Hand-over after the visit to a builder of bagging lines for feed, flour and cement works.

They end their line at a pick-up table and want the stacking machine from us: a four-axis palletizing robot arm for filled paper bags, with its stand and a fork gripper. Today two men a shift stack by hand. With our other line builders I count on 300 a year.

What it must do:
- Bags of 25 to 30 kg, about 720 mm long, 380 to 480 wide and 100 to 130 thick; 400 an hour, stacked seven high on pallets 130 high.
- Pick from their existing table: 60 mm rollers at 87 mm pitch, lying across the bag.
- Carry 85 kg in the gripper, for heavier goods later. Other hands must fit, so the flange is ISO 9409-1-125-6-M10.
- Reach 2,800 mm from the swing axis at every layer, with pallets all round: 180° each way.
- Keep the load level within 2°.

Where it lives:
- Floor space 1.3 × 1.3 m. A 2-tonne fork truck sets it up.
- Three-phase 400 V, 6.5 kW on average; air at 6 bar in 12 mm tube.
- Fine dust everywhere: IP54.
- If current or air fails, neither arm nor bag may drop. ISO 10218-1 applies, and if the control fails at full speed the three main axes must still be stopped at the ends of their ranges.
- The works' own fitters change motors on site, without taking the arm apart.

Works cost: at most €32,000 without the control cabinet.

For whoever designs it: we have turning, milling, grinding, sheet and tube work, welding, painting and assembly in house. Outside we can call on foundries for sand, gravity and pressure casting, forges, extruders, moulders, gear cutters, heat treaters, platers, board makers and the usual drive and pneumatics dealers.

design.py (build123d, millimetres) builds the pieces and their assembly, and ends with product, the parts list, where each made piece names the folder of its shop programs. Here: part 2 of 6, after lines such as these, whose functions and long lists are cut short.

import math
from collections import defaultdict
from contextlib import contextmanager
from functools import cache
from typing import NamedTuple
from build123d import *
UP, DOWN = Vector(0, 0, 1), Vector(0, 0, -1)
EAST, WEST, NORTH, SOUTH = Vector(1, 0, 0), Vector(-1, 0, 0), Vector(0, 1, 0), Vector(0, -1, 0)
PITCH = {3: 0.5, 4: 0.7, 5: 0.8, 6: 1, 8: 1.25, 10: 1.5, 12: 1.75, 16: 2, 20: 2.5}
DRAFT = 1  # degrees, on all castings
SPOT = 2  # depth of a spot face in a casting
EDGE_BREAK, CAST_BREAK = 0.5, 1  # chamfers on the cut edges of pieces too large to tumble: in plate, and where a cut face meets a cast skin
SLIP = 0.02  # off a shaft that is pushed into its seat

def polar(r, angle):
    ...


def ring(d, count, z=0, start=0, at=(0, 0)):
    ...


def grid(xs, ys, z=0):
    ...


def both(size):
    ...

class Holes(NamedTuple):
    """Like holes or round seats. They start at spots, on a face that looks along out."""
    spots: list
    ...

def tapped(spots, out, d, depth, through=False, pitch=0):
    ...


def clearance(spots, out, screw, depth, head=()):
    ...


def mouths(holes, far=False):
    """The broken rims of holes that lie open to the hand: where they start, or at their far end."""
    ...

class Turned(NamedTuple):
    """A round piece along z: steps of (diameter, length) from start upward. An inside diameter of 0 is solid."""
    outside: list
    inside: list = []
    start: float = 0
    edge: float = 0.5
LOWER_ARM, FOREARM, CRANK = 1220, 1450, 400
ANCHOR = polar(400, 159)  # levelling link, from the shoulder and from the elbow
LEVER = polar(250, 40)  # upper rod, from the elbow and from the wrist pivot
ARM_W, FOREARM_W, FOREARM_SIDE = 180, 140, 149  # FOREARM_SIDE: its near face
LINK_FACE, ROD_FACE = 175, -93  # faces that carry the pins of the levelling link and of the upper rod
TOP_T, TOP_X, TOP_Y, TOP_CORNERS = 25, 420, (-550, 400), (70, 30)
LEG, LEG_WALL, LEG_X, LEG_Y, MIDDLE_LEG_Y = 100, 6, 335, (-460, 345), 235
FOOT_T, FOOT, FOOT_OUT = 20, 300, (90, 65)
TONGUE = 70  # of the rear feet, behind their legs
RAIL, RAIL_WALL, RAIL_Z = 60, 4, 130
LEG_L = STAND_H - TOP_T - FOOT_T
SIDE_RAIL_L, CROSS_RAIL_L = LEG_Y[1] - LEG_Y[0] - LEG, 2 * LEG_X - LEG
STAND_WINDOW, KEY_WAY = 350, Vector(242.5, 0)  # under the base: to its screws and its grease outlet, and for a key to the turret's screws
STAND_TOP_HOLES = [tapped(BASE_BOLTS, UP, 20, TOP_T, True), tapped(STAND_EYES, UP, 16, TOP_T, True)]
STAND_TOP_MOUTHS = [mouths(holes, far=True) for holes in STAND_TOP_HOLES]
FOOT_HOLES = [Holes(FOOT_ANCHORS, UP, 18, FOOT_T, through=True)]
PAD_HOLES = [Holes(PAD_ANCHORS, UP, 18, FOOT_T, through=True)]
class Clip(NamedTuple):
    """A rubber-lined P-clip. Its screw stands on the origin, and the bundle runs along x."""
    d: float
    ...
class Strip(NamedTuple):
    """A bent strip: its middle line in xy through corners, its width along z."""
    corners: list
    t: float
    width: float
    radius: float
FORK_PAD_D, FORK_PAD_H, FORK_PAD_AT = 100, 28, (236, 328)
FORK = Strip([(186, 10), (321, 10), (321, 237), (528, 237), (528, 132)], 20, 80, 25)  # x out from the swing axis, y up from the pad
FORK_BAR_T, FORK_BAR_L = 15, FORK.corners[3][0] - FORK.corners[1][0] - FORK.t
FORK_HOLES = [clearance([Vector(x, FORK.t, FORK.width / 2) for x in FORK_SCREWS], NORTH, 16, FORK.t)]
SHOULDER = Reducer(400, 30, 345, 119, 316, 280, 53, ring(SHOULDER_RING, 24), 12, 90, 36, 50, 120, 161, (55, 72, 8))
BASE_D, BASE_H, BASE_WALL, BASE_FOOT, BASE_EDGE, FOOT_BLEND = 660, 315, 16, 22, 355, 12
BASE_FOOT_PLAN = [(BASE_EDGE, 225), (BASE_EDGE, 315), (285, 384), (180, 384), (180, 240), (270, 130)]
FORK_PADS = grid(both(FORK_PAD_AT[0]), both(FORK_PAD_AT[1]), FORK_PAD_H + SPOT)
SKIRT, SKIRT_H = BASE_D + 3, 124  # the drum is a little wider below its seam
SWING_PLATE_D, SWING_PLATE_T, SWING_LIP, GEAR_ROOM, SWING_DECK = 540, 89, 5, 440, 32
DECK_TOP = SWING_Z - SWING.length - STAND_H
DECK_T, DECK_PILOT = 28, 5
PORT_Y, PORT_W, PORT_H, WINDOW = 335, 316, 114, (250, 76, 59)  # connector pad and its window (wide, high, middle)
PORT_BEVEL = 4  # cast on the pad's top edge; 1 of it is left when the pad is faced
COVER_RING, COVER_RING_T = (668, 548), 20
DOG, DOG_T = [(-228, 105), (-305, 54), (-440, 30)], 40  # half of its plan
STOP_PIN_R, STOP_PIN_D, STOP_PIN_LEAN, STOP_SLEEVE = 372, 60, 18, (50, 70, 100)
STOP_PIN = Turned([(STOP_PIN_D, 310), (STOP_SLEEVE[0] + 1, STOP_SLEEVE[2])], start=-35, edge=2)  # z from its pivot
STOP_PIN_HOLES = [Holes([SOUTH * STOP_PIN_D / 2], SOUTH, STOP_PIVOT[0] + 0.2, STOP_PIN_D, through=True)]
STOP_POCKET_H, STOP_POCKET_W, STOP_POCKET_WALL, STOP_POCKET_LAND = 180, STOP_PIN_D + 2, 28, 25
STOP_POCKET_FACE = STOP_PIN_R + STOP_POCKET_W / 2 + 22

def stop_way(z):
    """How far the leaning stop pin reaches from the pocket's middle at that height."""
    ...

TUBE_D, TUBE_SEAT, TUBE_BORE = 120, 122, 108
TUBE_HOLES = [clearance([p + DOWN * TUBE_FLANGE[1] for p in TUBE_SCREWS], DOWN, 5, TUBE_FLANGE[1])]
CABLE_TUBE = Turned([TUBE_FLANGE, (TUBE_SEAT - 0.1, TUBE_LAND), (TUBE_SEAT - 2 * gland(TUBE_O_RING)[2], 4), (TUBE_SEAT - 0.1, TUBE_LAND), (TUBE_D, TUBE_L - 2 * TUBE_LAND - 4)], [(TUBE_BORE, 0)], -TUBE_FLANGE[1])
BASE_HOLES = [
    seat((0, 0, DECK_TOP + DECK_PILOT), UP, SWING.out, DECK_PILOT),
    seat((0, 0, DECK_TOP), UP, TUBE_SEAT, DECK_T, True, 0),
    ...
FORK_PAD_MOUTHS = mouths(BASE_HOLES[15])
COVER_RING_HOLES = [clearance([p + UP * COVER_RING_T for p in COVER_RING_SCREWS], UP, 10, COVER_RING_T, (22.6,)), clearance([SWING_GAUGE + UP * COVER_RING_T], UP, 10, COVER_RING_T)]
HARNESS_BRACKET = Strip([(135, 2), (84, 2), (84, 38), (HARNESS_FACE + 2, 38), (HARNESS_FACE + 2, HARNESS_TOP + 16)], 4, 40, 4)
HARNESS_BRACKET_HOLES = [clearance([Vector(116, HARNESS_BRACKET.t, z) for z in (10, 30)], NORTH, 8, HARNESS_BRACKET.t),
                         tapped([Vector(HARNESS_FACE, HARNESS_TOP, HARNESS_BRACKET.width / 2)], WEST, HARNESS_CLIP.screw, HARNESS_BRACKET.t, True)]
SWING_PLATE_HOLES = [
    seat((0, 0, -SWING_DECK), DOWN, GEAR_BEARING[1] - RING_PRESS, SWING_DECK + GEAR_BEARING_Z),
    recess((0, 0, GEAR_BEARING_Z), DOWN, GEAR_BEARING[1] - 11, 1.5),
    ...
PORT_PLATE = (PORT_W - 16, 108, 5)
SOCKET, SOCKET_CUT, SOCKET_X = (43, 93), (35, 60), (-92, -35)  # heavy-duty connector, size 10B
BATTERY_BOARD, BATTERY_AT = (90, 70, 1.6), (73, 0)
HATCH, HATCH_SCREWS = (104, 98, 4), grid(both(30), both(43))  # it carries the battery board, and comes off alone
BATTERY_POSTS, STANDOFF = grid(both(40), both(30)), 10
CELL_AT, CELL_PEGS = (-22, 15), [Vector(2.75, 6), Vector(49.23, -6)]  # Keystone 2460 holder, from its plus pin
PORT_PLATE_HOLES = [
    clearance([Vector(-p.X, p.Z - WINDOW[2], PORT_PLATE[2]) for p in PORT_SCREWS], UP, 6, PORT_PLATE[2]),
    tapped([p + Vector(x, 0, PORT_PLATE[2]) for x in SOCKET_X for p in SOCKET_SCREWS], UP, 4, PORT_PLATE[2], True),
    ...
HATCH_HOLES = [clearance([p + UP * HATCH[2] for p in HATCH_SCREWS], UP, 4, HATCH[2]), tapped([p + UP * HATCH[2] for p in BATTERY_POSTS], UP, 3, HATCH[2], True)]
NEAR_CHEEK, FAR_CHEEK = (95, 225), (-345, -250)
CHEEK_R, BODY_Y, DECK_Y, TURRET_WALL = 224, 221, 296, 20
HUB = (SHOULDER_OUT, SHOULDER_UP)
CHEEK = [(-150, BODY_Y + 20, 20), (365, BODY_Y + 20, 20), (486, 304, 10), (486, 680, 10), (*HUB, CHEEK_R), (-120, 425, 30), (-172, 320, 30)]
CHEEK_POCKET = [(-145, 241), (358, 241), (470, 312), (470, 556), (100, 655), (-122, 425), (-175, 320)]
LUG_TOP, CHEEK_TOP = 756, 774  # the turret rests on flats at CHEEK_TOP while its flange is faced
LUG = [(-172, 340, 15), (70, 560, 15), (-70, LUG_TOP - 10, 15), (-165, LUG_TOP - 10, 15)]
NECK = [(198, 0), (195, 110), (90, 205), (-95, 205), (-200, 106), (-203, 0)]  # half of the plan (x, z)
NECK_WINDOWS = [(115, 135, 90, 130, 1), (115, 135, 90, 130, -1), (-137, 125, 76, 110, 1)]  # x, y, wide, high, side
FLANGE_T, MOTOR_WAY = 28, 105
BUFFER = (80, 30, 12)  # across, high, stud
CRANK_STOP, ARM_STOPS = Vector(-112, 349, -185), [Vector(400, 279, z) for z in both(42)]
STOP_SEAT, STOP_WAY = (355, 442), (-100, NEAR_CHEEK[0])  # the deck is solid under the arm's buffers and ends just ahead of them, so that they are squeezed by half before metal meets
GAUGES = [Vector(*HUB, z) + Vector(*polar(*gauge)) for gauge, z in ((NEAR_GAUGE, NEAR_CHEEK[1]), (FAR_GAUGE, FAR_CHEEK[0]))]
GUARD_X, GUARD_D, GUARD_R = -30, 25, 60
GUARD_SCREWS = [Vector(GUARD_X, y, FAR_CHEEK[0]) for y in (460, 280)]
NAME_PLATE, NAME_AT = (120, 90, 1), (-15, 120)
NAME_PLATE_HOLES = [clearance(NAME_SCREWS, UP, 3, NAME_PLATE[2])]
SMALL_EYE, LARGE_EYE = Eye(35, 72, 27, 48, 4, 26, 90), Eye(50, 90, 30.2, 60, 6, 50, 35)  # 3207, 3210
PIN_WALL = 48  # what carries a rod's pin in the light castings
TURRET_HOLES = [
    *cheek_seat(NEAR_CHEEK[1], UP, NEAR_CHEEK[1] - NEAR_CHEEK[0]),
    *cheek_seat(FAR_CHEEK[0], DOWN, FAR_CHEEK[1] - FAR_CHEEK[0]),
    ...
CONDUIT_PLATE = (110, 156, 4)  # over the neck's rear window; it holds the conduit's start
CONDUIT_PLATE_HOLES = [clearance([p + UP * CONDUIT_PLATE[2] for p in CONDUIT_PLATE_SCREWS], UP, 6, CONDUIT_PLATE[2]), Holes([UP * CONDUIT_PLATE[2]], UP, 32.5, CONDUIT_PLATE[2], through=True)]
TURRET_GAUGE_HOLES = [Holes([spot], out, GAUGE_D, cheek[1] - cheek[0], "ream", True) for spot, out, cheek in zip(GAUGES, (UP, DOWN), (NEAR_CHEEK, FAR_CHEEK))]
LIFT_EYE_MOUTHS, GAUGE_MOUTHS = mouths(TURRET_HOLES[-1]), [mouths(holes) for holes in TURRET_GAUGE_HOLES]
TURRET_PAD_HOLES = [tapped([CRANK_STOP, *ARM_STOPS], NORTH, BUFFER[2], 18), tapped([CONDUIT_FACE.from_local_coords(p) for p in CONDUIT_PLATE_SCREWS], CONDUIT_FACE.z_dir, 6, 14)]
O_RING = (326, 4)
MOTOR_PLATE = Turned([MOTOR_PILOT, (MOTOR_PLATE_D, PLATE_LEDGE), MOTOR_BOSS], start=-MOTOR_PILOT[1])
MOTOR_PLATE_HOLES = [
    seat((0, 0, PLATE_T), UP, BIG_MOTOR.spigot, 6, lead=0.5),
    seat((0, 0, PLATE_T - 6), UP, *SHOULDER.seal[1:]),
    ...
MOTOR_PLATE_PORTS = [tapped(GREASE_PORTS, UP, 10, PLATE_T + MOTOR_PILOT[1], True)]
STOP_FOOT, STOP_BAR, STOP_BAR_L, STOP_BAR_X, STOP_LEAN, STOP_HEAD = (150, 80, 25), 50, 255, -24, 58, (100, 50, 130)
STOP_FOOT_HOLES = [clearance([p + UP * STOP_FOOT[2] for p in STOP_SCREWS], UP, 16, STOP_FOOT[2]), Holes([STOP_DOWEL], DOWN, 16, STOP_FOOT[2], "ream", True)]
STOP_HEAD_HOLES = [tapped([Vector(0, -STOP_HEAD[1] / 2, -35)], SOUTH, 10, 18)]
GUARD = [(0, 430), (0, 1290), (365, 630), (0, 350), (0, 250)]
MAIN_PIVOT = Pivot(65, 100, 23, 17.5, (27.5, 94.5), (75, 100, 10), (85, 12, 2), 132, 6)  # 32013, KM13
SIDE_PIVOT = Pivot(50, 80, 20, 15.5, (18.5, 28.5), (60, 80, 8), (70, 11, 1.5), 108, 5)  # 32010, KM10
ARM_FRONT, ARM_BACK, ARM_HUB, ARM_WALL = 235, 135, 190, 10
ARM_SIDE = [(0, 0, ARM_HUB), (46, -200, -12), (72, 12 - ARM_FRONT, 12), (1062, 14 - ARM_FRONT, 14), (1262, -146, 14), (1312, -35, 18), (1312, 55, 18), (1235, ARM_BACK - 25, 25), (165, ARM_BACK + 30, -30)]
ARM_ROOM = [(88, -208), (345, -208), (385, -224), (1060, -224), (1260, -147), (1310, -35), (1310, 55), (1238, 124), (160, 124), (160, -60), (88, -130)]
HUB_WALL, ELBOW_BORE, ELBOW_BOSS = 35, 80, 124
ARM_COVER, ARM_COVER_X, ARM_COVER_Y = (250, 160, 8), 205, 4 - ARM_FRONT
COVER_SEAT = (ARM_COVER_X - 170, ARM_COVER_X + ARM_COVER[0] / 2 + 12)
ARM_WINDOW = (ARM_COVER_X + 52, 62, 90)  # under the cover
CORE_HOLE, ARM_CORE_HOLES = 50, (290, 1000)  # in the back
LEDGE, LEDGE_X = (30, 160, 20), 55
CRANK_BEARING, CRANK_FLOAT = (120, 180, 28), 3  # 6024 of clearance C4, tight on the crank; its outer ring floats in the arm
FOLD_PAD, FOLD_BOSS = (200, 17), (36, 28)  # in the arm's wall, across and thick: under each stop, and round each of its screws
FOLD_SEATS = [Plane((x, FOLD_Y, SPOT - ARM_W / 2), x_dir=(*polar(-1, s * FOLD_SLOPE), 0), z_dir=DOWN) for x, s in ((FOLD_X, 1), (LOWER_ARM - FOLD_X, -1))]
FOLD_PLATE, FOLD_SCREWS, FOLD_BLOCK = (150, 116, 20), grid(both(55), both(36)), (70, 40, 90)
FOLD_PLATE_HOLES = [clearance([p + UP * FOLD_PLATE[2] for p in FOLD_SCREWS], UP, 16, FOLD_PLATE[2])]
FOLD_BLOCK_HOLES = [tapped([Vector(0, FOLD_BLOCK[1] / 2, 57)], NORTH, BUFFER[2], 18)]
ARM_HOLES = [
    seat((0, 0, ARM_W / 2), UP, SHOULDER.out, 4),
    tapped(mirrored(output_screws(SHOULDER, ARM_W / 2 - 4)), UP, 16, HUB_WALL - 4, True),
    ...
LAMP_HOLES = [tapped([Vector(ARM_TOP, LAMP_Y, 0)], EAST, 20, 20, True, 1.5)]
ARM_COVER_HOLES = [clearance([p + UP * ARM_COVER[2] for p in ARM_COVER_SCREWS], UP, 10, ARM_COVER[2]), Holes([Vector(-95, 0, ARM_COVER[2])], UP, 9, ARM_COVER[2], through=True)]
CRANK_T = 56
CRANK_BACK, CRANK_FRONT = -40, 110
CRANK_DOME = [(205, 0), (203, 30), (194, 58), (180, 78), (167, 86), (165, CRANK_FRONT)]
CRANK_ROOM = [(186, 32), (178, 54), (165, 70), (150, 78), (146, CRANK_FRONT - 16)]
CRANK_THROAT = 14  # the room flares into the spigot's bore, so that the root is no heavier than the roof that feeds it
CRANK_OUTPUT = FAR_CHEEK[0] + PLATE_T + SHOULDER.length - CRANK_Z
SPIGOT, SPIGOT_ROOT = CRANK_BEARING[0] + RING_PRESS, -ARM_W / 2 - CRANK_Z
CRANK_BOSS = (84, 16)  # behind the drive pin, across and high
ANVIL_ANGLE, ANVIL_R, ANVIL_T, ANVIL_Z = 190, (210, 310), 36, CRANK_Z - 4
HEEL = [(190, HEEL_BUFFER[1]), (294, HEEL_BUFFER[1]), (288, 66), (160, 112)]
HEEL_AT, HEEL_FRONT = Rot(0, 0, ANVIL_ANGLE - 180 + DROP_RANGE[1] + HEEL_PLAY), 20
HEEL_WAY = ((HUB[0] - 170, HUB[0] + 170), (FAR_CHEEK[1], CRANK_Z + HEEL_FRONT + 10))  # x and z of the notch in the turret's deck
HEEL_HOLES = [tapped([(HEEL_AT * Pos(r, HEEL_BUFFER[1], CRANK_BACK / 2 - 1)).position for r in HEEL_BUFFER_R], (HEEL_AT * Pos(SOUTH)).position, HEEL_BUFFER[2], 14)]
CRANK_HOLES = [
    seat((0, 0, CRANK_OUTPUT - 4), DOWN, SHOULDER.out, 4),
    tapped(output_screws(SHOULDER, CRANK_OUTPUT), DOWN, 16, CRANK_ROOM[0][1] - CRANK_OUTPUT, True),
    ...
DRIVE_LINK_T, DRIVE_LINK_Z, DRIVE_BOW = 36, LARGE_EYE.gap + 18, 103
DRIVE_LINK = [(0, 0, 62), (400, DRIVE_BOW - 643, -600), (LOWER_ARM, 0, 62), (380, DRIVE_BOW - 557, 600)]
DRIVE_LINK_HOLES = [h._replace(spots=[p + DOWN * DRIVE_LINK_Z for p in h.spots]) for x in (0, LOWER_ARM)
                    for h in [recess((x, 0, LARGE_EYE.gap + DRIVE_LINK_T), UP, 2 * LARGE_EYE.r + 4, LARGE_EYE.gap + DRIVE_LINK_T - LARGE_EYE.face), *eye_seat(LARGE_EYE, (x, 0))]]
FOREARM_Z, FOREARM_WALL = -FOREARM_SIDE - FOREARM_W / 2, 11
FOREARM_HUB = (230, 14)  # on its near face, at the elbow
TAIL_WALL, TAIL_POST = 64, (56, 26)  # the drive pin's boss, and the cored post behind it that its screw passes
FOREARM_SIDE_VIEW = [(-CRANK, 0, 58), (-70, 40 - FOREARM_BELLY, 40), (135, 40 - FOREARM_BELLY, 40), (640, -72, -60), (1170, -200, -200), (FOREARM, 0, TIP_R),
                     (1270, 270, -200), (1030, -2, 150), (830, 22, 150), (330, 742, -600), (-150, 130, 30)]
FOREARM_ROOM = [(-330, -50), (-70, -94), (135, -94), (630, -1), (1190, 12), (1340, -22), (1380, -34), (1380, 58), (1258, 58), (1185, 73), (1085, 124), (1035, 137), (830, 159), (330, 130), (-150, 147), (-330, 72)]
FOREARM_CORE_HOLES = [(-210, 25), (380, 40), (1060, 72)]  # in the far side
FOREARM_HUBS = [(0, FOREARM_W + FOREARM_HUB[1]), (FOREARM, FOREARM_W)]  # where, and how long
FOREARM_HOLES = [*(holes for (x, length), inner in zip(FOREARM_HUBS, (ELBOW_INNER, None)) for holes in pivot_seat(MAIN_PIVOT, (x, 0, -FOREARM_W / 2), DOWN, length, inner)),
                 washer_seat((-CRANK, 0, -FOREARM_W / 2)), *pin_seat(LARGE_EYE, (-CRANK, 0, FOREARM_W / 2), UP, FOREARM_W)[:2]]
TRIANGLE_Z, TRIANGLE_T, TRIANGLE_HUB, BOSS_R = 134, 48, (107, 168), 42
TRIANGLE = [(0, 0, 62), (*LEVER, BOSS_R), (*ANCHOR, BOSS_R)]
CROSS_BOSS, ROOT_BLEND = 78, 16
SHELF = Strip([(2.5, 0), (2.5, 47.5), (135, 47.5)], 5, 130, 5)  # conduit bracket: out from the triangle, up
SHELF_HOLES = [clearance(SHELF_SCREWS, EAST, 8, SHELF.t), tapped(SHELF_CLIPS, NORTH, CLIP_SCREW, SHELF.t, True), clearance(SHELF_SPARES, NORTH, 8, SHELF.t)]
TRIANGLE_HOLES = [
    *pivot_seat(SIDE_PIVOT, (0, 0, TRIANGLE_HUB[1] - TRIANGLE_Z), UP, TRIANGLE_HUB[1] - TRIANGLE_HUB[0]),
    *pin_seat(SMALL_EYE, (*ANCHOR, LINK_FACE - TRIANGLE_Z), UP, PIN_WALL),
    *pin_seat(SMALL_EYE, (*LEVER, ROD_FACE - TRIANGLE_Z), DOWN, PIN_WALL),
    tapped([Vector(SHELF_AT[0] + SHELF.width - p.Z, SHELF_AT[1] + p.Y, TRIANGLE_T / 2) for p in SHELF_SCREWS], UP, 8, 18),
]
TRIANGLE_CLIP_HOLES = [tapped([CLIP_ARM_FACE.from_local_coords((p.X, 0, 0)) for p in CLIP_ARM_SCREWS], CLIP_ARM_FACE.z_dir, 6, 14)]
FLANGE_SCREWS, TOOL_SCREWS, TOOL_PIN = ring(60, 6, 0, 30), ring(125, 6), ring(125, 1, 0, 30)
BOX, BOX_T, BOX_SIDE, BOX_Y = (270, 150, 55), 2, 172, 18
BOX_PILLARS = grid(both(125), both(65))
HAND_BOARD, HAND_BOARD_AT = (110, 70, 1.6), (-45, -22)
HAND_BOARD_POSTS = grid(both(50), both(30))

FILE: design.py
LID_HOLES = [clearance([p + UP * BOX_T for p in BOX_PILLARS], UP, 4, BOX_T)]

# ---------------------------------------------------------------- gripper: x along the sack, y across, z up from the tool flange
ADAPTER_H, HAND_T = 83, 12
ADAPTER = Turned([(170, ADAPTER_H), (80 - SLIP, 5)], [(64, 0)], -ADAPTER_H, 1)
ADAPTER_PINS, ADAPTER_SCREWS = ring(125, 2, -ADAPTER_H, 90), ring(125, 2, -ADAPTER_H, 150)  # they locate the hand plate, and keep the adapter on it
ADAPTER_HOLES = [clearance(TOOL_SCREWS, UP, 10, ADAPTER_H), Holes(TOOL_PIN, UP, 10, 12, "ream"), Holes(ADAPTER_PINS, DOWN, 10, 10, "ream"), tapped(ADAPTER_SCREWS, DOWN, 8, 16)]
HAND_PLATE = [(-80, 278), (-80, 130), (-155, 120), (-155, -120), (-40, -125), (45, -272), (155, -272), (155, 120), (-5, 278)]
MEMBER, MEMBER_X = (30, 240, 45), 130
WIDTH_RAIL = (30, 520, 15)
TIE, TIE_Y, HANGER_X = 40, (85, 225), 157
WIDTH_STEPS = (-40, -20, 0, 20)  # each side's jaw, board and presser move as one along rows of holes, for sacks from 350 to 500 wide
INNER_ROW, OUTER_ROW = ([s * (y + step) for s in (-1, 1) for step in WIDTH_STEPS] for y in TIE_Y)
LOOP_CLIP, LOOP_R, LOOP_END = Clip(22, 15, 6), 103, -45  # holds the end of the service loop
LOOP_CLIP_AT = Rot(0, 0, LOOP_END) * Plane((LOOP_R + LOOP_CLIP.middle.Y, 0, -ADAPTER_H), x_dir=NORTH).location
PLATE_Z = -ADAPTER_H - HAND_T
RAIL_TOP = PLATE_Z - MEMBER[2]
TIE_TOP = RAIL_TOP - WIDTH_RAIL[2]
TIE_Z = TIE_TOP - TIE / 2
VALVE_AT, REGULATOR_AT = (-45, 205), (100, -252)
VALVE_SCREWS, REGULATOR_SCREWS = [Vector(62, 18), Vector(-62, -18)], grid(both(32), (0,))
HAND_PLATE_HOLES = [
    clearance([p + UP * HAND_T for p in TOOL_SCREWS + grid(both(MEMBER_X), INNER_ROW)], UP, 10, HAND_T),
    clearance(grid(both(MEMBER_X), both(30), HAND_T), UP, 8, HAND_T),
    tapped([Vector(p.Y, -p.X) + Vector(*VALVE_AT, HAND_T) for p in VALVE_SCREWS] + [p + Vector(*REGULATOR_AT, HAND_T) for p in REGULATOR_SCREWS], UP, 5, HAND_T, True),
    clearance([p + UP * ADAPTER_H for p in ADAPTER_SCREWS], DOWN, 8, HAND_T),
    Holes([p + UP * ADAPTER_H for p in ADAPTER_PINS], DOWN, 10, HAND_T, "ream", True),
    tapped([LOOP_CLIP_AT.position - UP * PLATE_Z], UP, LOOP_CLIP.screw, HAND_T, True),
]
HAND_PLATE_MOUTHS = [mouths(HAND_PLATE_HOLES[0]), mouths(HAND_PLATE_HOLES[2], far=True), mouths(HAND_PLATE_HOLES[4]), mouths(HAND_PLATE_HOLES[5], far=True)]
MEMBER_HOLES = [clearance(grid((0,), INNER_ROW, MEMBER[2]), UP, 10, MEMBER[2]), tapped(grid((0,), both(30), MEMBER[2]), UP, 8, 18)]
WIDTH_RAIL_HOLES = [clearance(grid((0,), INNER_ROW + OUTER_ROW, WIDTH_RAIL[2]), UP, 10, WIDTH_RAIL[2])]
WIDTH_RAIL_MOUTHS = [mouths(WIDTH_RAIL_HOLES[0], far) for far in (False, True)]
PRESSER_PATTERN = grid(both(14), both(10))
TIE_HOLES = [tapped(grid(both(MEMBER_X), (0,), TIE / 2), UP, 10, 22), *[tapped([Vector(s * HANGER_X, 0, 0)], EAST * s, 8, 16) for s in (1, -1)],
             tapped([Vector(p.X, TIE / 2, p.Y) for p in PRESSER_PATTERN], NORTH, 5, 12)]
# The plates of a jaw are drawn across the sack: x out from the middle, y up from the tool flange
JAW_PIVOT, JAW_LEVER, TRUNNION = (200, -300), (239, -238), (75, -238)
PIN_BUSH = (10.04, 12)  # at the trunnions and the clevis pin
JAW_STROKE = 50  # opens a jaw by about 40 degrees
HANGER = [(62, TIE_TOP), (55, -262), (118, -262), (118, -322), (200, -332), (236, -322), (262, -215), (262, TIE_TOP)]
GUIDE_SCREWS = [(138, -284), (138, -311)]
HANGER_HOLES = [clearance([Vector(y, TIE_Z, HAND_T) for y in TIE_Y] + [Vector(*p, HAND_T) for p in GUIDE_SCREWS], UP, 8, HAND_T),
                Holes([Vector(*JAW_PIVOT, HAND_T)], UP, 23, HAND_T, "ream", True), Holes([Vector(*TRUNNION, HAND_T)], UP, PIN_BUSH[1], HAND_T, "ream", True),
                Holes(grid((115, 147), (-216,), HAND_T), UP, 14, HAND_T, through=True)]
BEAM, BEAM_Y = (195, 50, 60), 58
BEAM_HOLES = [clearance([Vector(y, TIE_Z, BEAM[2]) for y in TIE_Y], UP, 8, BEAM[2]), tapped([Vector(y, -197, BEAM[2]) for y in (89, 122)], UP, 6, BEAM[2], True)]
TAB_T = 6
TAB = [(60, -186), (60, -255), (88, -255), (135, -208), (135, -186)]
TAB_HOLES = [clearance([p + UP * (TAB_T - BEAM[2]) for p in BEAM_HOLES[1].spots], UP, 6, TAB_T), Holes([Vector(*TRUNNION, TAB_T)], UP, PIN_BUSH[1], TAB_T, "ream", True)]
JAW_X = HANGER_X + HAND_T + BEAM[2] / 2  # middle of the jaw arms and cylinders
BAR, BAR_L, BAR_Y, BAR_Z = 25, 640, 267.5, -502.5
JAW_T, JAW_BACK, JAW_KNEE, LEDGE_H, CLEVIS_W = 16, 313, 90, 12, 32
# The finger bar lies on a ledge of each arm, and a bolt through both clamps it
JAW_FOOT = [(272, -385), (284, -425), (284, -484), (268, -484), (268, BAR_Z + BAR / 2 + 0.3), (BAR_Y + BAR / 2, BAR_Z + BAR / 2 + 0.3), (BAR_Y + BAR / 2, BAR_Z - BAR / 2),
            (BAR_Y - BAR / 2, BAR_Z - BAR / 2), (BAR_Y - BAR / 2, BAR_Z - BAR / 2 - LEDGE_H), (JAW_BACK - 8, BAR_Z - BAR / 2 - LEDGE_H), (JAW_BACK, BAR_Z - BAR / 2), (JAW_BACK, -420), (302, -383)]
JAW_HOLES = [Holes([Vector(*JAW_PIVOT, JAW_T)], UP, 16, JAW_T, "ream", True), clearance([Vector(JAW_BACK, BAR_Z, JAW_T / 2)], EAST, 8, JAW_BACK - BAR_Y - BAR / 2)]
LEVER_HOLES = [Holes([Vector(*JAW_LEVER, JAW_T)], UP, PIN_BUSH[1], JAW_T, "ream", True)]
JAW_SHAFT = Turned([(16 - SLIP, JAW_T - 0.5), (19.95, 2 * JAW_X - JAW_T), (16 - SLIP, JAW_T - 0.5)], start=-JAW_X - JAW_T / 2 + 0.5)
JAW_SHAFT_HOLES = [tapped([Vector(0, 0, -s * JAW_SHAFT.start)], UP * s, 8, 22) for s in (1, -1)]
JAW_WASHER, COMB_WASHER = (8.4, 24, 2), (8.4, 16, 1.6)
JAW_SPACER = Turned([(30, (BEAM[2] - JAW_T) / 2 - 2)], [(20.2, 0)])
FINGER_D, FINGER_R, FINGER_Z, FINGER_TIP = 12, 18, -553, 110
# A finger's plain shank stands in a bored socket of the bar, which takes its bending; the thread over its shoulder only draws it in
FINGER_SOCKET, FINGER_SCREW = 20, 8
FINGER_SHOULDER = BAR_Z - BAR / 2 + FINGER_SOCKET
FINGER_X = [87 * (k - 3.5) for k in range(8)]
FINGER_TOP = BAR_Z + BAR / 2 + 16
FINGER_THREAD = FINGER_TOP - FINGER_SHOULDER
FINGER_SPOTS = grid(FINGER_X, (0,), -BAR / 2)
BAR_HOLES = [Holes(FINGER_SPOTS, DOWN, FINGER_SCREW + 0.4, BAR, through=True), Holes(FINGER_SPOTS, DOWN, FINGER_D, FINGER_SOCKET, "seat", lead=0.5),
             clearance([Vector(x, BAR / 2, 0) for x in both(JAW_X)], NORTH, 8, BAR)]
BOARD_Y, BOARD_TOP, BOARD_FLARE = 240, -403, (30, 20)  # 10 clear of the sack; the lower edge flares out, so long and so many degrees
SIDE_BOARD = Strip([(BOARD_Y - 2.5, BOARD_TOP), (BOARD_Y - 2.5, BOARD_TOP - 52), tuple(Vector(BOARD_Y - 2.5, BOARD_TOP - 52) + Vector(*polar(BOARD_FLARE[0], BOARD_FLARE[1] - 90)))[:2]], 5, 520, 5)
GUIDE_ARM = [(122, -258), (122, -318), (BOARD_Y, -400), (BOARD_Y, -450), (260, -450), (260, -388), (158, -300), (154, -258)]
BOARD_SCREWS_Z = (-414, -438)
GUIDE_HOLES = [tapped([Vector(*p, HAND_T) for p in GUIDE_SCREWS], UP, 8, HAND_T, True), tapped([Vector(BOARD_Y, z, HAND_T / 2) for z in BOARD_SCREWS_Z], WEST, 5, 12)]
SIDE_BOARD_HOLES = [clearance([Vector(BOARD_Y - SIDE_BOARD.t, z, SIDE_BOARD.width / 2 + x) for x in both(HANGER_X - HAND_T / 2) for z in BOARD_SCREWS_Z], WEST, 5, SIDE_BOARD.t, (11.3,))]
SACK, PRESS_STROKE, PRESS_LIFT = (725, 450, 131), 125, 75  # the rest of the stroke is for thinner sacks
SACK_Z = FINGER_Z + FINGER_D / 2
PRESS_PLATE, PRESSER = (280, 110, 6), (83, 36, 162)
PRESS_SCREWS = grid(both(16), (0,))
PRESS_PLATE_HOLES = [clearance(PRESS_SCREWS, DOWN, 6, PRESS_PLATE[2], (13.6,))]

# ---------------------------------------------------------------- the work: pallet and sacks
STACK_MIDDLE = (685, 555)
PALLET_AT, PALLET, PALLET_BLOCK, PALLET_H, PALLET_DECK, LAYERS = (-16, -2522), (1390, 1030), 105, 128, 22, 7


# ================================================================ features
def belt(nodes):
    """An outline drawn anticlockwise round circles (x, y, r); a negative r is a hollow."""
    runs = []
    for (x0, y0, r0), (x1, y1, r1) in zip(nodes, nodes[1:] + nodes[:1]):
        out = Vector(*polar(1, math.degrees(math.atan2(y1 - y0, x1 - x0) - math.acos((r0 - r1) / math.hypot(x1 - x0, y1 - y0)))))
        runs.append((Vector(x0, y0) + out * r0, Vector(x1, y1) + out * r1))
    with BuildSketch() as outline:
        with BuildLine():
            for (a, b), (c, _) in zip(runs, runs[1:] + runs[:1]):
                Line(a, b)
                TangentArc(b, c, tangent=b - a)
        make_face()
    return outline.sketch


def rounded(corners, r=0):
    corners = list(corners)
    if sum(a[0] * b[1] - a[1] * b[0] for a, b in zip(corners, corners[1:] + corners[:1])) < 0:
        corners.reverse()
    with BuildSketch() as outline:
        Polygon(*corners, align=None)
        if r:
            fillet(outline.vertices(), r)
    return outline.sketch


def oblong(w, h, r=0, at=(0, 0)):
    return rounded([(at[0] + i * w / 2, at[1] + j * h / 2) for i, j in ((-1, -1), (1, -1), (1, 1), (-1, 1))], r)


def disc(d, at=(0, 0)):
    with BuildSketch() as outline:
        with Locations(at):
            Circle(d / 2)
    return outline.sketch


def prism(outline, z0, z1, taper=0, plane=Plane.XY, edge=0):
    """The outline extruded from z0 to z1 above the plane, with draft and a rounded far edge."""
    with BuildPart() as solid:
        if taper:
            add(plane.offset(z0).location * tapered(outline, z1 - z0, taper, edge))
        else:
            extrude(plane.offset(z0).location * outline, abs(z1 - z0), dir=plane.z_dir * math.copysign(1, z1 - z0))
    return solid.part


def tapered(outline, height, taper, edge):
    with BuildPart() as solid:
        extrude(outline, abs(height), taper=taper)
        if edge:
            fillet(solid.edges().group_by(Axis.Z)[-1], edge)
        if height < 0:
            mirror(about=Plane.XY, mode=Mode.REPLACE)
    return solid.part


def drafted(outline, below, above, edge=0):
    """A cast body that leaves its parting, z = 0, both ways."""
    with BuildPart() as solid:
        add(tapered(outline, above, DRAFT, edge))
        add(tapered(outline, below, DRAFT, edge))
    return solid.part


def room(outline, z0, z1, r):
    """A cored room with round edges."""
    with BuildPart() as solid:
        add(prism(outline, z0, z1))
        fillet(solid.edges().group_by(Axis.Z)[0] + solid.edges().group_by(Axis.Z)[-1], r)
    return solid.part


def revolved(profile, r=0):
    with BuildPart() as solid:
        with BuildSketch(Plane.XZ) as section:
            add(rounded(profile))
            if r:
                fillet([v for v in section.vertices() if v.X > 0], r)
        revolve(axis=Axis.Z)
    return solid.part


def skirted(boss, z, size):
    """What of a boss lies over the level z, on a plate 1 thick, with a fillet between them."""
    box = boss.bounding_box()
    with BuildPart() as solid:
        add(boss)
        split(bisect_by=Plane.XY.offset(z - 1))
        add(block((box.min.X - 2 * size, box.max.X + 2 * size), (box.min.Y - 2 * size, box.max.Y + 2 * size), (z - 1, z)))
        fillet(solid.faces().filter_by(Plane.XY).sort_by(Axis.Z)[1].inner_wires()[0].edges(), size)
    return solid.part


def cove(r, z, size):
    """A blend round the foot of a boss of radius r, on the level z."""
    with BuildPart() as solid:
        with BuildSketch(Plane.XZ):
            with Locations((r, z)):
                Rectangle(size, size, align=Align.MIN)
            with Locations((r + size + 1, z + size + 0.5)):
                Circle(size + 0.4, mode=Mode.SUBTRACT)
        revolve(axis=Axis.Z)
    return solid.part


def broken_rim(d, z):
    """What a chamfer takes off a cast boss that is faced at the level z."""
    r = d / 2
    return revolved([(r - CAST_BREAK, z), (r, z - CAST_BREAK), (r, z)])


def broken_edge(face):
    """What a chamfer takes off all round a level face that is milled on a casting."""
    level = Plane((0, 0, face.center().Z), z_dir=-face.normal_at())
    outline = Face(level.to_local_coords(face.outer_wire()))
    with BuildPart() as kept:
        extrude(outline, 2 * CAST_BREAK, dir=UP)
        chamfer(kept.edges().group_by(Axis.Z)[0], CAST_BREAK)
    with BuildPart() as burr:
        extrude(offset(outline, CAST_BREAK, mode=Mode.PRIVATE), CAST_BREAK, dir=UP)
        add(kept.part, mode=Mode.SUBTRACT)
    return level.location * burr.part


def rod(d, z0, z1, at=(0, 0), plane=Plane.XY):
    return prism(disc(d, at), z0, z1, plane=plane)


def sleeve(outer, inner, z0, z1):
    return revolved([(inner / 2, z0), (outer / 2, z0), (outer / 2, z1), (inner / 2, z1)])


def block(xs, ys, zs, r=0):
    return prism(oblong(abs(xs[1] - xs[0]), abs(ys[1] - ys[0]), r, (sum(xs) / 2, sum(ys) / 2)), *zs)


def hexagon(across, z0, z1, sides=6, turn=0):
    return prism(rounded([polar(across / 2 / math.cos(math.pi / sides), turn + 360 * k / sides) for k in range(sides)]), z0, z1)


def contour(piece, inside=False):
    """The (r, z) line of a turned piece, outside or inside, with its chamfers. A relief groove has none."""
    steps, sign = (piece.inside, -1) if inside else (piece.outside, 1)
    total = sum(length for _, length in piece.outside)
    steps = [(d, length or total) for d, length in steps] or [(0, total)]
    groove = [not inside and 0 < k < len(steps) - 1 and steps[k - 1][0] > d < steps[k + 1][0] for k, (d, _) in enumerate(steps)]
    line, z = [], piece.start
    for k, (d, length) in enumerate(steps):
        for end, other in ((0, k - 1), (1, k + 1)):
            free = not 0 <= other < len(steps) or not groove[other] and sign * (d - steps[other][0]) > 2 * piece.edge
            corner = [(d / 2 - sign * piece.edge, z + end * length), (d / 2, z + end * length + (1 - 2 * end) * piece.edge)]
            line += corner[::1 - 2 * end] if free and d else [(d / 2, z + end * length)]
        z += length
    return line


def turned(piece):
    return revolved(contour(piece) + contour(piece, True)[::-1])


def roots(piece, fillets):
    """The feet of a turned piece's shoulders that have a fillet: the thinner step's diameter, z and the radius."""
    feet, z = [], piece.start
    for (d, length), (following, _) in zip(piece.outside, piece.outside[1:]):
        z += length
        feet.append((min(d, following), z))
    return [(d, z, fillets[d]) for d, z in feet if d in fillets]


def pilot(holes):
    """Diameter and depth of the drill that goes before a tap or reamer."""
    if holes.kind == "tap":
        pitch = holes.pitch or PITCH[holes.d]
        return round((holes.d - pitch) * 10 + 0.01) / 10, holes.depth + (0 if holes.through else 2 * pitch)
    return (round(holes.d - 0.3, 1), holes.depth + (0 if holes.through else 1)) if holes.kind == "ream" else (holes.d, holes.depth)


def cutters(*groups):
    """What the holes take away."""
    solids = []
    for holes in groups:
        r, (core, depth) = holes.d / 2, pilot(holes)
        mouth = [(r + holes.lead, 0), (r, -holes.lead)] if holes.lead else [(r, 0)]
        if len(holes.head) == 2:
            mouth = [(holes.head[0] / 2, 0), (holes.head[0] / 2, -holes.head[1]), (r, -holes.head[1])]
        elif holes.head:
            mouth = [(holes.head[0] / 2, 0), (r, r - holes.head[0] / 2)]
        floor = [(core / 2, -holes.depth), (core / 2, -depth)] if depth > holes.depth else []
        tool = revolved([(0, 0), *mouth, (r, -holes.depth), *floor, (0, -depth)])
        solids += [Plane(spot, z_dir=holes.out).location * tool for spot in holes.spots]
    return solids


def plate(outline, t, holes=(), edge=0):
    with BuildPart() as part:
        extrude(outline, t)
        if edge:
            chamfer(part.edges().filter_by(Plane.XY), edge)
        if holes:
            add(cutters(*holes), mode=Mode.SUBTRACT)
    return part.part


def holed(blank, holes):
    with BuildPart() as part:
        add(blank)
        for group in holes:
            add(cutters(group), mode=Mode.SUBTRACT)
    return part.part


def bent(strip, holes=()):
    with BuildPart() as part:
        with BuildSketch():
            with BuildLine() as middle:
                FilletPolyline(*strip.corners, radius=strip.radius + strip.t / 2)
            trace(middle.line, strip.t)
        extrude(amount=strip.width, dir=UP)
        add(cutters(*holes), mode=Mode.SUBTRACT)
    return part.part


def box_section(w, h, wall):
    with BuildSketch() as section:
        RectangleRounded(w, h, 2 * wall)
        RectangleRounded(w - 2 * wall, h - 2 * wall, wall, mode=Mode.SUBTRACT)
    return section.sketch


def swept(section, corners, radius, holes=()):
    """Bar or tube bent in the xy plane; the section's x lies in that plane."""
    with BuildPart() as part:
        with BuildLine() as path:
            FilletPolyline(*corners, radius=radius)
        heading = (Vector(corners[1]) - Vector(corners[0])).normalized()
        sweep(Plane(corners[0], x_dir=UP.cross(heading), z_dir=heading).location * section, path.line)
        if holes:
            add(cutters(*holes), mode=Mode.SUBTRACT)
    return part.part


# ================================================================ stand
def stand_top_outline():
    (y0, y1), (front, rear) = TOP_Y, TOP_CORNERS
    half = [(TOP_X - front, y0), (TOP_X, y0 + front), (TOP_X, y1 - rear), (TOP_X - rear, y1)]
    return rounded(half + [(-x, y) for x, y in half[::-1]], 8) - [disc(STAND_WINDOW), disc(40, KEY_WAY)]


def make_stand_top():
    return plate(stand_top_outline(), -TOP_T, STAND_TOP_HOLES + STAND_TOP_MOUTHS, EDGE_BREAK)


def make_stand_leg():
    return plate(box_section(LEG, LEG, LEG_WALL), LEG_L)


def make_side_rail():
    return plate(box_section(RAIL, RAIL, RAIL_WALL), SIDE_RAIL_L)


def make_cross_rail():
    return plate(box_section(RAIL, RAIL, RAIL_WALL), CROSS_RAIL_L)


def make_front_foot():
    return plate(oblong(FOOT, FOOT, 4), FOOT_T, FOOT_HOLES)


def make_rear_foot():
    near, far = LEG / 2 + 3, LEG / 2 + TONGUE
    return plate(rounded([(-near, -near), (near, -near), (far, TONGUE - LEG / 2), (far, far), (TONGUE - LEG / 2, far), (-near, near)], 8), FOOT_T, PAD_HOLES)


def make_fork_bracket():
    return bent(FORK, FORK_HOLES)


def make_fork_bar():
    return plate(oblong(FORK_BAR_T, FORK.width), FORK_BAR_L)


# ================================================================ base and swing unit
def base_foot_outlines():
    return [rounded([(i * x, j * y) for x, y in BASE_FOOT_PLAN], 16) for i in (1, -1) for j in (1, -1)]


def stop_pocket_outline():
    inside = BASE_D / 2 - 3 * BASE_WALL
    return oblong(2 * (stop_way(STOP_POCKET_H) + STOP_POCKET_WALL), STOP_POCKET_FACE - inside, 16, (0, -(STOP_POCKET_FACE + inside) / 2))


def base_pad_outline(y=PORT_Y):
    return oblong(PORT_W, 2 * (y - 280), 10, (0, 280))


@cache
def base_body():
    """Drum, four feet, the connector pad and the stop pin's pocket, as the pattern gives them; the top is open down to the deck."""
    inner = BASE_D / 2 - BASE_WALL
    with BuildPart() as pad:
        extrude(base_pad_outline(PORT_Y + 5), PORT_H, taper=DRAFT)
        chamfer(pad.edges().group_by(Axis.Z)[-1], PORT_BEVEL)
    with BuildPart() as body:
        extrude(disc(BASE_D), BASE_H, taper=DRAFT)
        extrude(Rot(0, 0, -90) * disc(SKIRT), SKIRT_H, taper=DRAFT)
        add([tapered(outline, BASE_FOOT + SPOT, 3 * DRAFT, 0) for outline in base_foot_outlines()])
        add([cove(BASE_D / 2, BASE_FOOT + SPOT, FOOT_BLEND) & tapered(outline, 2 * BASE_FOOT, 3 * DRAFT, 0) for outline in base_foot_outlines()])
        add([prism(disc(FORK_PAD_D, (p.X, p.Y)), BASE_FOOT, p.Z, 3 * DRAFT) for p in FORK_PADS])
        extrude(stop_pocket_outline(), STOP_POCKET_H, taper=DRAFT)
        add(pad.part)
        add(revolved([(0, DECK_TOP + DECK_PILOT), (200, DECK_TOP + DECK_PILOT), (225, DECK_TOP - 8), (inner - 11, DECK_TOP - 8), (inner - 8, BASE_H + 30), (0, BASE_H + 30)], 8), mode=Mode.SUBTRACT)
    return body.part


@cache
def base_core():
    inner, ceiling = BASE_D / 2 - BASE_WALL, DECK_TOP - DECK_T - SPOT
    with BuildPart() as core:
        add(revolved([(0, -40), (inner - 2, -40), (inner, 0), (inner - 3, ceiling - 12), (inner - 15, ceiling), (TUBE_SEAT / 2 - 4, ceiling), (TUBE_SEAT / 2 - 6, DECK_TOP + 50), (0, DECK_TOP + 50)]))
        extrude(Plane.XZ.offset(-250).location * oblong(*WINDOW[:2], 12, (0, WINDOW[2])), -170)
    return core.part


def stop_pocket_core():
    """Open at both ends. The tops of its end walls lean as the pin does."""
    knee = STOP_POCKET_H - STOP_POCKET_LAND
    side = [(stop_way(knee), -40), (stop_way(knee), knee), (stop_way(STOP_POCKET_H), STOP_POCKET_H), (stop_way(STOP_POCKET_H), STOP_POCKET_H + 30)]
    return prism(rounded(side + [(-x, z) for x, z in side[::-1]]), STOP_PIN_R - STOP_POCKET_W / 2, STOP_PIN_R + STOP_POCKET_W / 2, plane=Plane.XZ)


@cache
def faced_base():
    with BuildPart() as base:
        add(base_body())
        add([base_core(), stop_pocket_core()], mode=Mode.SUBTRACT)
        add(block(both(PORT_W / 2 + 5), (PORT_Y, PORT_Y + 20), (0, BASE_H)), mode=Mode.SUBTRACT)
    return base.part


def make_base():
    with BuildPart() as base:
        add(faced_base())
        add(broken_edge(base.faces().sort_by(Axis.Z)[0]), mode=Mode.SUBTRACT)
        add([Pos(p.X, p.Y) * broken_rim(FORK_PAD_D, FORK_PAD_H) for p in FORK_PADS], mode=Mode.SUBTRACT)
        for group in [*BASE_HOLES, FORK_PAD_MOUTHS]:
            add(cutters(group), mode=Mode.SUBTRACT)
    return base.part


def half_ring_outline():
    outer, inner = COVER_RING
    with BuildSketch() as outline:
        Circle(outer / 2)
        Circle(inner / 2, mode=Mode.SUBTRACT)
        with Locations((0.5, 0)):
            Rectangle(outer, outer + 2, align=(Align.MAX, Align.CENTER), mode=Mode.SUBTRACT)
    return outline.sketch


def make_cover_ring():
    return plate(half_ring_outline(), COVER_RING_T, COVER_RING_HOLES, EDGE_BREAK)


def make_swing_stop_pin():
    return holed(turned(STOP_PIN), STOP_PIN_HOLES)


def make_cable_tube():
    return holed(turned(CABLE_TUBE), TUBE_HOLES)


def swing_plate_body(stock=0):
    """A shallow cup over the swing gears, drawn downward from its top face."""
    r, lean = SWING_PLATE_D / 2, math.tan(math.radians(DRAFT))
    low = SWING_PLATE_T + stock
    with BuildPart() as body:
        add(revolved([(0, stock), (r + stock * lean, stock), (r - low * lean, -low), (0, -low)]))
        add(prism(rounded(DOG + [(x, -y) for x, y in DOG[::-1]], 12), stock, -DOG_T, DRAFT, edge=3))
    return body.part


def swing_plate_core():
    with BuildPart() as core:
        add(revolved([(0, -SWING_DECK), (GEAR_ROOM / 2, -SWING_DECK), (GEAR_ROOM / 2 + 3, -SWING_PLATE_T - 40), (0, -SWING_PLATE_T - 40)], 8))
        extrude(Plane.XY.offset(-SWING_DECK - 1).location * disc(TUBE_D - 2), SWING_DECK + 34, taper=DRAFT)
    return core.part


def make_swing_plate():
    with BuildPart() as part:
        add(swing_plate_body())
        chamfer(part.edges().group_by(Axis.Z)[0], CAST_BREAK)
        add(broken_edge(part.faces().sort_by(Axis.Z)[-1]), mode=Mode.SUBTRACT)
        add(swing_plate_core(), mode=Mode.SUBTRACT)
        for group in SWING_PLATE_HOLES:
            add(cutters(group), mode=Mode.SUBTRACT)
    return part.part


def make_harness_bracket():
    return bent(HARNESS_BRACKET, HARNESS_BRACKET_HOLES)


def connector_plate_outline():
    with BuildSketch() as outline:
        RectangleRounded(*PORT_PLATE[:2], 6)
        with Locations(*[(x, 0) for x in SOCKET_X]):
            RectangleRounded(*SOCKET_CUT, 2, mode=Mode.SUBTRACT)
        with Locations(BATTERY_AT):
            RectangleRounded(BATTERY_BOARD[0] + 4, BATTERY_BOARD[1] + 4, 2, mode=Mode.SUBTRACT)
    return outline.sketch


def make_connector_plate():
    return plate(connector_plate_outline(), PORT_PLATE[2], PORT_PLATE_HOLES)


def make_battery_hatch():
    return plate(oblong(*HATCH[:2], 6), HATCH[2], HATCH_HOLES)


def bare_board(size, posts, pegs=()):
    return plate(oblong(*size[:2]), size[2], [Holes(spots, DOWN, d, size[2], through=True) for spots, d in ((posts, 3.2), (pegs, 2.64))])


def make_battery_board():
    return bare_board(BATTERY_BOARD, BATTERY_POSTS, [p + Vector(CELL_AT) for p in CELL_PEGS])


def make_hand_board():
    return bare_board(HAND_BOARD, HAND_BOARD_POSTS)


# ================================================================ turret
PLAN = Plane((0, 0, 0), x_dir=(1, 0, 0), z_dir=(0, 1, 0))  # seen from above, for pieces drawn in side view

def neck_outline(wall=0):
    k = 1 - wall / NECK[2][1]
    return rounded([(x * k, z * k) for x, z in NECK] + [(x * k, -z * k) for x, z in NECK[-2:0:-1]])


def turret_flange(bottom, draft=DRAFT):
    r = SWING_PLATE_D / 2
    top = [(FLANGE_T - r * math.tan(math.radians(DRAFT)), -r), (FLANGE_T, 0), (FLANGE_T - r * math.tan(math.radians(DRAFT)), r)]
    under = [(bottom + r * math.tan(math.radians(draft)), r), (bottom, 0), (bottom + r * math.tan(math.radians(draft)), -r)] if bottom else [(0, r), (0, -r)]
    with BuildPart() as flange:
        add(prism(rounded(top + under), -r, r, plane=Plane.YZ))
        add(rod(2 * r - 1, -20, 40, plane=PLAN), mode=Mode.INTERSECT)
    return flange.part


@cache
def turret_body():
    with BuildPart() as body:
        add(drafted(belt(CHEEK), FAR_CHEEK[0], NEAR_CHEEK[1], 5))
        add(drafted(belt(LUG), -10, LINK_FACE))
        add(prism(neck_outline(), 10, BODY_Y + 15, plane=PLAN))
    return body.part


@cache
def turret_core():
    """The gap between the cheeks, their pockets, the neck with its windows and the way for the swing motor."""
    gap = (FAR_CHEEK[1], NEAR_CHEEK[0])
    with BuildSketch() as pocket:
        add(rounded(CHEEK_POCKET))
        add(disc(2 * CHEEK_R - 4, HUB), mode=Mode.SUBTRACT)
        fillet(pocket.vertices(), 8)
    with BuildPart() as core:
        add(room(pocket.sketch, FAR_CHEEK[0] + 18, NEAR_CHEEK[1] - 18, 6))
        add([rod(d, *cheek, (p.X, p.Y)) for d, p, cheek in zip((80, 44), GAUGES, (NEAR_CHEEK, FAR_CHEEK))], mode=Mode.SUBTRACT)
        add(block((-300, 600), (DECK_Y - TURRET_WALL, DECK_Y), gap), mode=Mode.SUBTRACT)
        add(block(HEEL_WAY[0], (DECK_Y - TURRET_WALL, DECK_Y), HEEL_WAY[1]))
        add(block((STOP_SEAT[0] - TURRET_WALL, 600), (BODY_Y, DECK_Y - 1), (STOP_WAY[0] - TURRET_WALL, STOP_WAY[1])), mode=Mode.SUBTRACT)
        add([block((-300, 600), (DECK_Y, 900), gap), block((475, 600), (BODY_Y, DECK_Y), gap)])
        add([block(STOP_SEAT, (ARM_STOPS[0].Y, DECK_Y), STOP_WAY), block((STOP_SEAT[1], 600), (BODY_Y, DECK_Y), STOP_WAY)])
        add(prism(Pos(*HUB) * Rot(0, 0, ANVIL_ANGLE) * oblong(ANVIL_R[1] - ANVIL_R[0], ANVIL_T, 3, (sum(ANVIL_R) / 2, -ANVIL_T / 2)), FAR_CHEEK[0], ANVIL_Z), mode=Mode.SUBTRACT)
        add(rod(BUFFER[0], DECK_Y, CRANK_STOP.Y, (CRANK_STOP.X, -CRANK_STOP.Z), PLAN), mode=Mode.SUBTRACT)
        add(prism(neck_outline(TURRET_WALL), -60, BODY_Y + 30, plane=PLAN))
        add(prism(oblong(320, 2 * MOTOR_WAY, 15, (-180, 0)), -60, DECK_Y + 10, plane=PLAN))
        add(prism(oblong(200, 2 * MOTOR_WAY - 30, 15, (30, 0)), BODY_Y, DECK_Y + 10, plane=PLAN))
        for x, y, w, h, s in NECK_WINDOWS:
            add(prism(oblong(w, h, 20, (x, y)), 0, s * 240, DRAFT))
        for z in (NEAR_CHEEK[1] + 40, FAR_CHEEK[0] - 40):
            add(prism(disc(SHOULDER.body - 4, HUB), 0, z, DRAFT))
    return core.part


def make_turret():
    with BuildPart() as turret:
        add(turret_body())
        add(turret_flange(0))
        add(turret_core(), mode=Mode.SUBTRACT)
        add(block((LUG[3][0] - 30, LUG[2][0] + 40), (LUG_TOP, LUG_TOP + 20), (0, LINK_FACE)), mode=Mode.SUBTRACT)
        add(block((HUB[0] - 60, HUB[0] + 60), (CHEEK_TOP, CHEEK_TOP + 20), (FAR_CHEEK[0], NEAR_CHEEK[1])), mode=Mode.SUBTRACT)
        bevel = rounded([(LUG_TOP, NEAR_CHEEK[0]), (LUG_TOP, NEAR_CHEEK[0] + CAST_BREAK), (LUG_TOP - CAST_BREAK, NEAR_CHEEK[0])])
        add(prism(bevel, LUG[3][0] - 30, LUG[2][0] + 40, plane=Plane.YZ), mode=Mode.SUBTRACT)
        for group in [*TURRET_HOLES, *TURRET_PAD_HOLES, *TURRET_GAUGE_HOLES, LIFT_EYE_MOUTHS, *GAUGE_MOUTHS]:
            add(cutters(group), mode=Mode.SUBTRACT)
    return turret.part


def make_motor_plate():
    with BuildPart() as part:
        add(turned(MOTOR_PLATE))
        add(groove(O_RING), mode=Mode.SUBTRACT)
        for group in MOTOR_PLATE_HOLES + MOTOR_PLATE_PORTS:
            add(cutters(group), mode=Mode.SUBTRACT)
    return part.part


def make_name_plate():
    return plate(oblong(*NAME_PLATE[:2], 3), NAME_PLATE[2], NAME_PLATE_HOLES)


def make_conduit_plate():
    return plate(oblong(*CONDUIT_PLATE[:2], 10), CONDUIT_PLATE[2], CONDUIT_PLATE_HOLES)


def make_stop_foot():
    return plate(oblong(*STOP_FOOT[:2], 4), STOP_FOOT[2], STOP_FOOT_HOLES)


def make_stop_bar():
    with BuildPart() as bar:
        add(prism(oblong(STOP_BAR, STOP_BAR), -STOP_BAR, STOP_BAR_L))
        split(bisect_by=Plane.XY.rotated((0, STOP_LEAN, 0)))
    return bar.part


def make_stop_head():
    return holed(block(*map(both, (v / 2 for v in STOP_HEAD))), STOP_HEAD_HOLES)


GUARD_HOLES = [clearance([Vector(GUARD_D / 2, p.Y, 0) for p in GUARD_SCREWS], EAST, 8, GUARD_D)]


def make_guard_bail():
    return swept(disc(GUARD_D), GUARD, GUARD_R, GUARD_HOLES)


# ================================================================ arms
@cache
def lower_arm_body():
    return drafted(belt(ARM_SIDE), -ARM_W / 2, ARM_W / 2, 6)


@cache
def lower_arm_core():
    half = ARM_W / 2
    with BuildPart() as core:
        add(room(rounded(ARM_ROOM, 15) - disc(ELBOW_BOSS, (LOWER_ARM, 0)), ARM_WALL - half, half - ARM_WALL, 6))
        for (d, t), spots in ((FOLD_PAD, [Vector()]), (FOLD_BOSS, FOLD_SCREWS)):
            add([rod(d, SPOT, SPOT - t, (p.X, p.Y), at) for at in FOLD_SEATS for p in spots], mode=Mode.SUBTRACT)
        add(room(disc(2 * ARM_HUB - 28), HUB_WALL + 3 - half, half - HUB_WALL, 8))
        add(drafted(disc(CRANK_BEARING[1] - 14), -half - 40, half + 40))
        add(prism(oblong(*ARM_WINDOW[1:], 15, (ARM_WINDOW[0], 0)), 150, ARM_FRONT + 40, plane=Plane.XZ))
        for x in ARM_CORE_HOLES:
            add(rod(CORE_HOLE, 100, ARM_BACK + 45, (x, 0), PLAN))
    return core.part


def elbow_core():
    r, half = ELBOW_BORE / 2, ARM_W / 2
    side = [(r - 5, half + 30), (r - 4, half - 42), (r + 4, half - 50)]
    return Pos(LOWER_ARM, 0) * revolved([(0, half + 30), *side, *[(x, -z) for x, z in side[::-1]], (0, -half - 30)])


def make_lower_arm():
    with BuildPart() as arm:
        add(lower_arm_body())
        add([lower_arm_core(), elbow_core()], mode=Mode.SUBTRACT)
        add(block(COVER_SEAT, (ARM_COVER_Y - 30, ARM_COVER_Y), both(ARM_W), 10), mode=Mode.SUBTRACT)
        for group in ARM_HOLES + LAMP_HOLES:
            add(cutters(group), mode=Mode.SUBTRACT)
    return arm.part


def make_fold_plate():
    return plate(oblong(*FOLD_PLATE[:2], 15), FOLD_PLATE[2], FOLD_PLATE_HOLES)


def make_fold_block():
    return plate(oblong(*FOLD_BLOCK[:2]), FOLD_BLOCK[2], FOLD_BLOCK_HOLES)


def make_arm_cover():
    return plate(oblong(*ARM_COVER[:2], 4), ARM_COVER[2], ARM_COVER_HOLES)


def make_cover_ledge():
    return plate(oblong(LEDGE[0], LEDGE[2]), LEDGE[1])


@cache
def crank_body():
    r, top = CRANK_DOME[0][0], SPIGOT_ROOT + CRANK_BEARING[2]
    spigot = SPIGOT / 2
    with BuildPart() as body:
        with BuildSketch(Plane.XZ):
            with BuildLine():
                Spline(*CRANK_DOME[:-1], tangents=[polar(1, 90 + DRAFT), polar(1, 155)])
                Polyline(*CRANK_DOME[-2:], (spigot + 12, CRANK_FRONT), (spigot + 8, SPIGOT_ROOT), (spigot, SPIGOT_ROOT), (spigot, top), (0, top), (0, CRANK_BACK), (r - 1, CRANK_BACK), CRANK_DOME[0])
            make_face()
        revolve(axis=Axis.Z)
        add(tapered(belt([(120, 0, 95), (CRANK, 0, 60)]), CRANK_T, DRAFT, 4))
        add(tapered(disc(CRANK_BOSS[0], (CRANK, 0)), -CRANK_BOSS[1], 5 * DRAFT, 3))
        add(drafted(HEEL_AT * rounded(HEEL, 3), CRANK_BACK, HEEL_FRONT))
    return body.part


def crank_core():
    top, floor, roof = SPIGOT_ROOT + CRANK_BEARING[2] + 30, CRANK_OUTPUT - 4, CRANK_ROOM[-1][1]
    return revolved([(0, CRANK_BACK - 30), (183, CRANK_BACK - 30), (184, CRANK_BACK), (180, floor), (70, floor), (70, CRANK_ROOM[0][1]), *CRANK_ROOM,
                     (42 + CRANK_THROAT, roof), (42, roof + CRANK_THROAT), (40, top), (0, top)], 3)


def make_crank():
    with BuildPart() as crank:
        add(crank_body())
        add(crank_core(), mode=Mode.SUBTRACT)
        top = SPIGOT_ROOT + CRANK_BEARING[2]
        add(revolved([(SPIGOT / 2 - 1, top), (SPIGOT / 2, top - 1), (SPIGOT / 2, top)]), mode=Mode.SUBTRACT)
        for group in CRANK_HOLES + HEEL_HOLES:
            add(cutters(group), mode=Mode.SUBTRACT)
    return crank.part


@cache
def drive_link_body():
    return drafted(belt(DRIVE_LINK), -DRIVE_LINK_T / 2, DRIVE_LINK_T / 2, 3)


def eye_cores():
    return [drafted(disc(LARGE_EYE.od - 14, (x, 0)), -45, 45) for x in (0, LOWER_ARM)]


def make_drive_link():
    with BuildPart() as link:
        add(holed(drive_link_body() - eye_cores(), DRIVE_LINK_HOLES))
        r, z, flank = DRIVE_LINK[0][2], LARGE_EYE.face - DRIVE_LINK_Z, DRIVE_LINK_T / 2 + DRIVE_LINK_Z - LARGE_EYE.face
        with Locations((0, 0), (LOWER_ARM, 0)):  # one pass of the chamfer mill breaks the eye's rim and the step behind it
            add(revolved([(r - CAST_BREAK, z), (r + 0.5, z - CAST_BREAK - 0.5), (r + 2 + flank, z + flank), (r - CAST_BREAK, z + flank)]), mode=Mode.SUBTRACT)
    return link.part


@cache
def forearm_body():
    half, (hub, high) = FOREARM_W / 2, FOREARM_HUB
    face = belt([(x, y, r - 10) for x, y, r in FOREARM_SIDE_VIEW])
    with BuildPart() as body:
        add(drafted(belt(FOREARM_SIDE_VIEW), -half, half, 8))
        add((prism(disc(hub), half, half + high, 5 * DRAFT, edge=4) + cove(hub / 2 - 2, half, 8)) & prism(face, half, half + 2 * high, DRAFT))
    return body.part


@cache
def forearm_core():
    half = FOREARM_W / 2
    with BuildPart() as core:
        add(room(rounded(FOREARM_ROOM, 10) - disc(144), FOREARM_WALL - half, half - FOREARM_WALL, 6))
        add(room(belt([(-CRANK, 0, 45), (-300, 10, 58)]) - disc(TAIL_POST[0], (-CRANK, 0)), FOREARM_WALL + 1 - half, half - TAIL_WALL, 6))
        for at in FOREARM_CORE_HOLES:
            add(prism(disc(CORE_HOLE + 2 * half * math.tan(math.radians(DRAFT)), at), 0, -half - 35, DRAFT))
    return core.part


def pivot_cores():
    half = FOREARM_W / 2
    hubs = [drafted(disc(MAIN_PIVOT.od - 14, (x, 0)), -half - 30, length - half + 30) for x, length in FOREARM_HUBS]
    return [*hubs, drafted(disc(TAIL_POST[1], (-CRANK, 0)), -half - 25, half + 25)]


def make_forearm():
    return holed(forearm_body() - [forearm_core(), *pivot_cores()], FOREARM_HOLES)


@cache
def triangle_body():
    with BuildPart() as body:
        add(drafted(belt(TRIANGLE), -TRIANGLE_T / 2, TRIANGLE_T / 2, 4))
        add(prism(belt([(-75, 45, 16), (-62, 142, 16), (-285, 135, 16)]), -TRIANGLE_T / 2, -1, 8, edge=5), mode=Mode.SUBTRACT)  # pocket in the back of the lightly loaded half
        add(drafted(disc(2 * TRIANGLE[0][2] + 4), *(z - TRIANGLE_Z for z in TRIANGLE_HUB), 3))
        add(tapered(disc(2 * BOSS_R + 4, ANCHOR), LINK_FACE - TRIANGLE_Z, DRAFT, 1.5))
        add(prism(disc(54, ANCHOR), -TRIANGLE_T / 2, LINK_FACE - TRIANGLE_Z - PIN_WALL, 8, edge=4), mode=Mode.SUBTRACT)
        add(tapered(oblong(CROSS_BOSS, CROSS_BOSS, 18, LEVER), ROD_FACE - TRIANGLE_Z, DRAFT, 3))
        blend = prism(oblong(CROSS_BOSS + 2 * ROOT_BLEND - 2, CROSS_BOSS + 2 * ROOT_BLEND - 2, 17 + ROOT_BLEND, LEVER), -TRIANGLE_T / 2, -TRIANGLE_T / 2 - ROOT_BLEND, 45)
        add(blend & prism(belt([(x, y, r - 6) for x, y, r in TRIANGLE]), 0, -TRIANGLE_T, DRAFT))
    return body.part


def triangle_cores():
    """The hub's bore, and the hollow of the cross boss, which opens to the back clear of its root"""
    start = ROD_FACE - TRIANGLE_Z + PIN_WALL
    with BuildPart() as hollow:
        add(room(oblong(44, 44, 10, LEVER), start, 6, 5))
        add(room(oblong(70, 40, 8, (LEVER[0] - 29, LEVER[1])), start + 2, -80, 5))
    return [drafted(disc(SIDE_PIVOT.od - 14), -55, 65), hollow.part]


def make_triangle():
    return holed(triangle_body() - triangle_cores(), TRIANGLE_HOLES + TRIANGLE_CLIP_HOLES)


def make_conduit_bracket():
    return bent(SHELF, SHELF_HOLES)
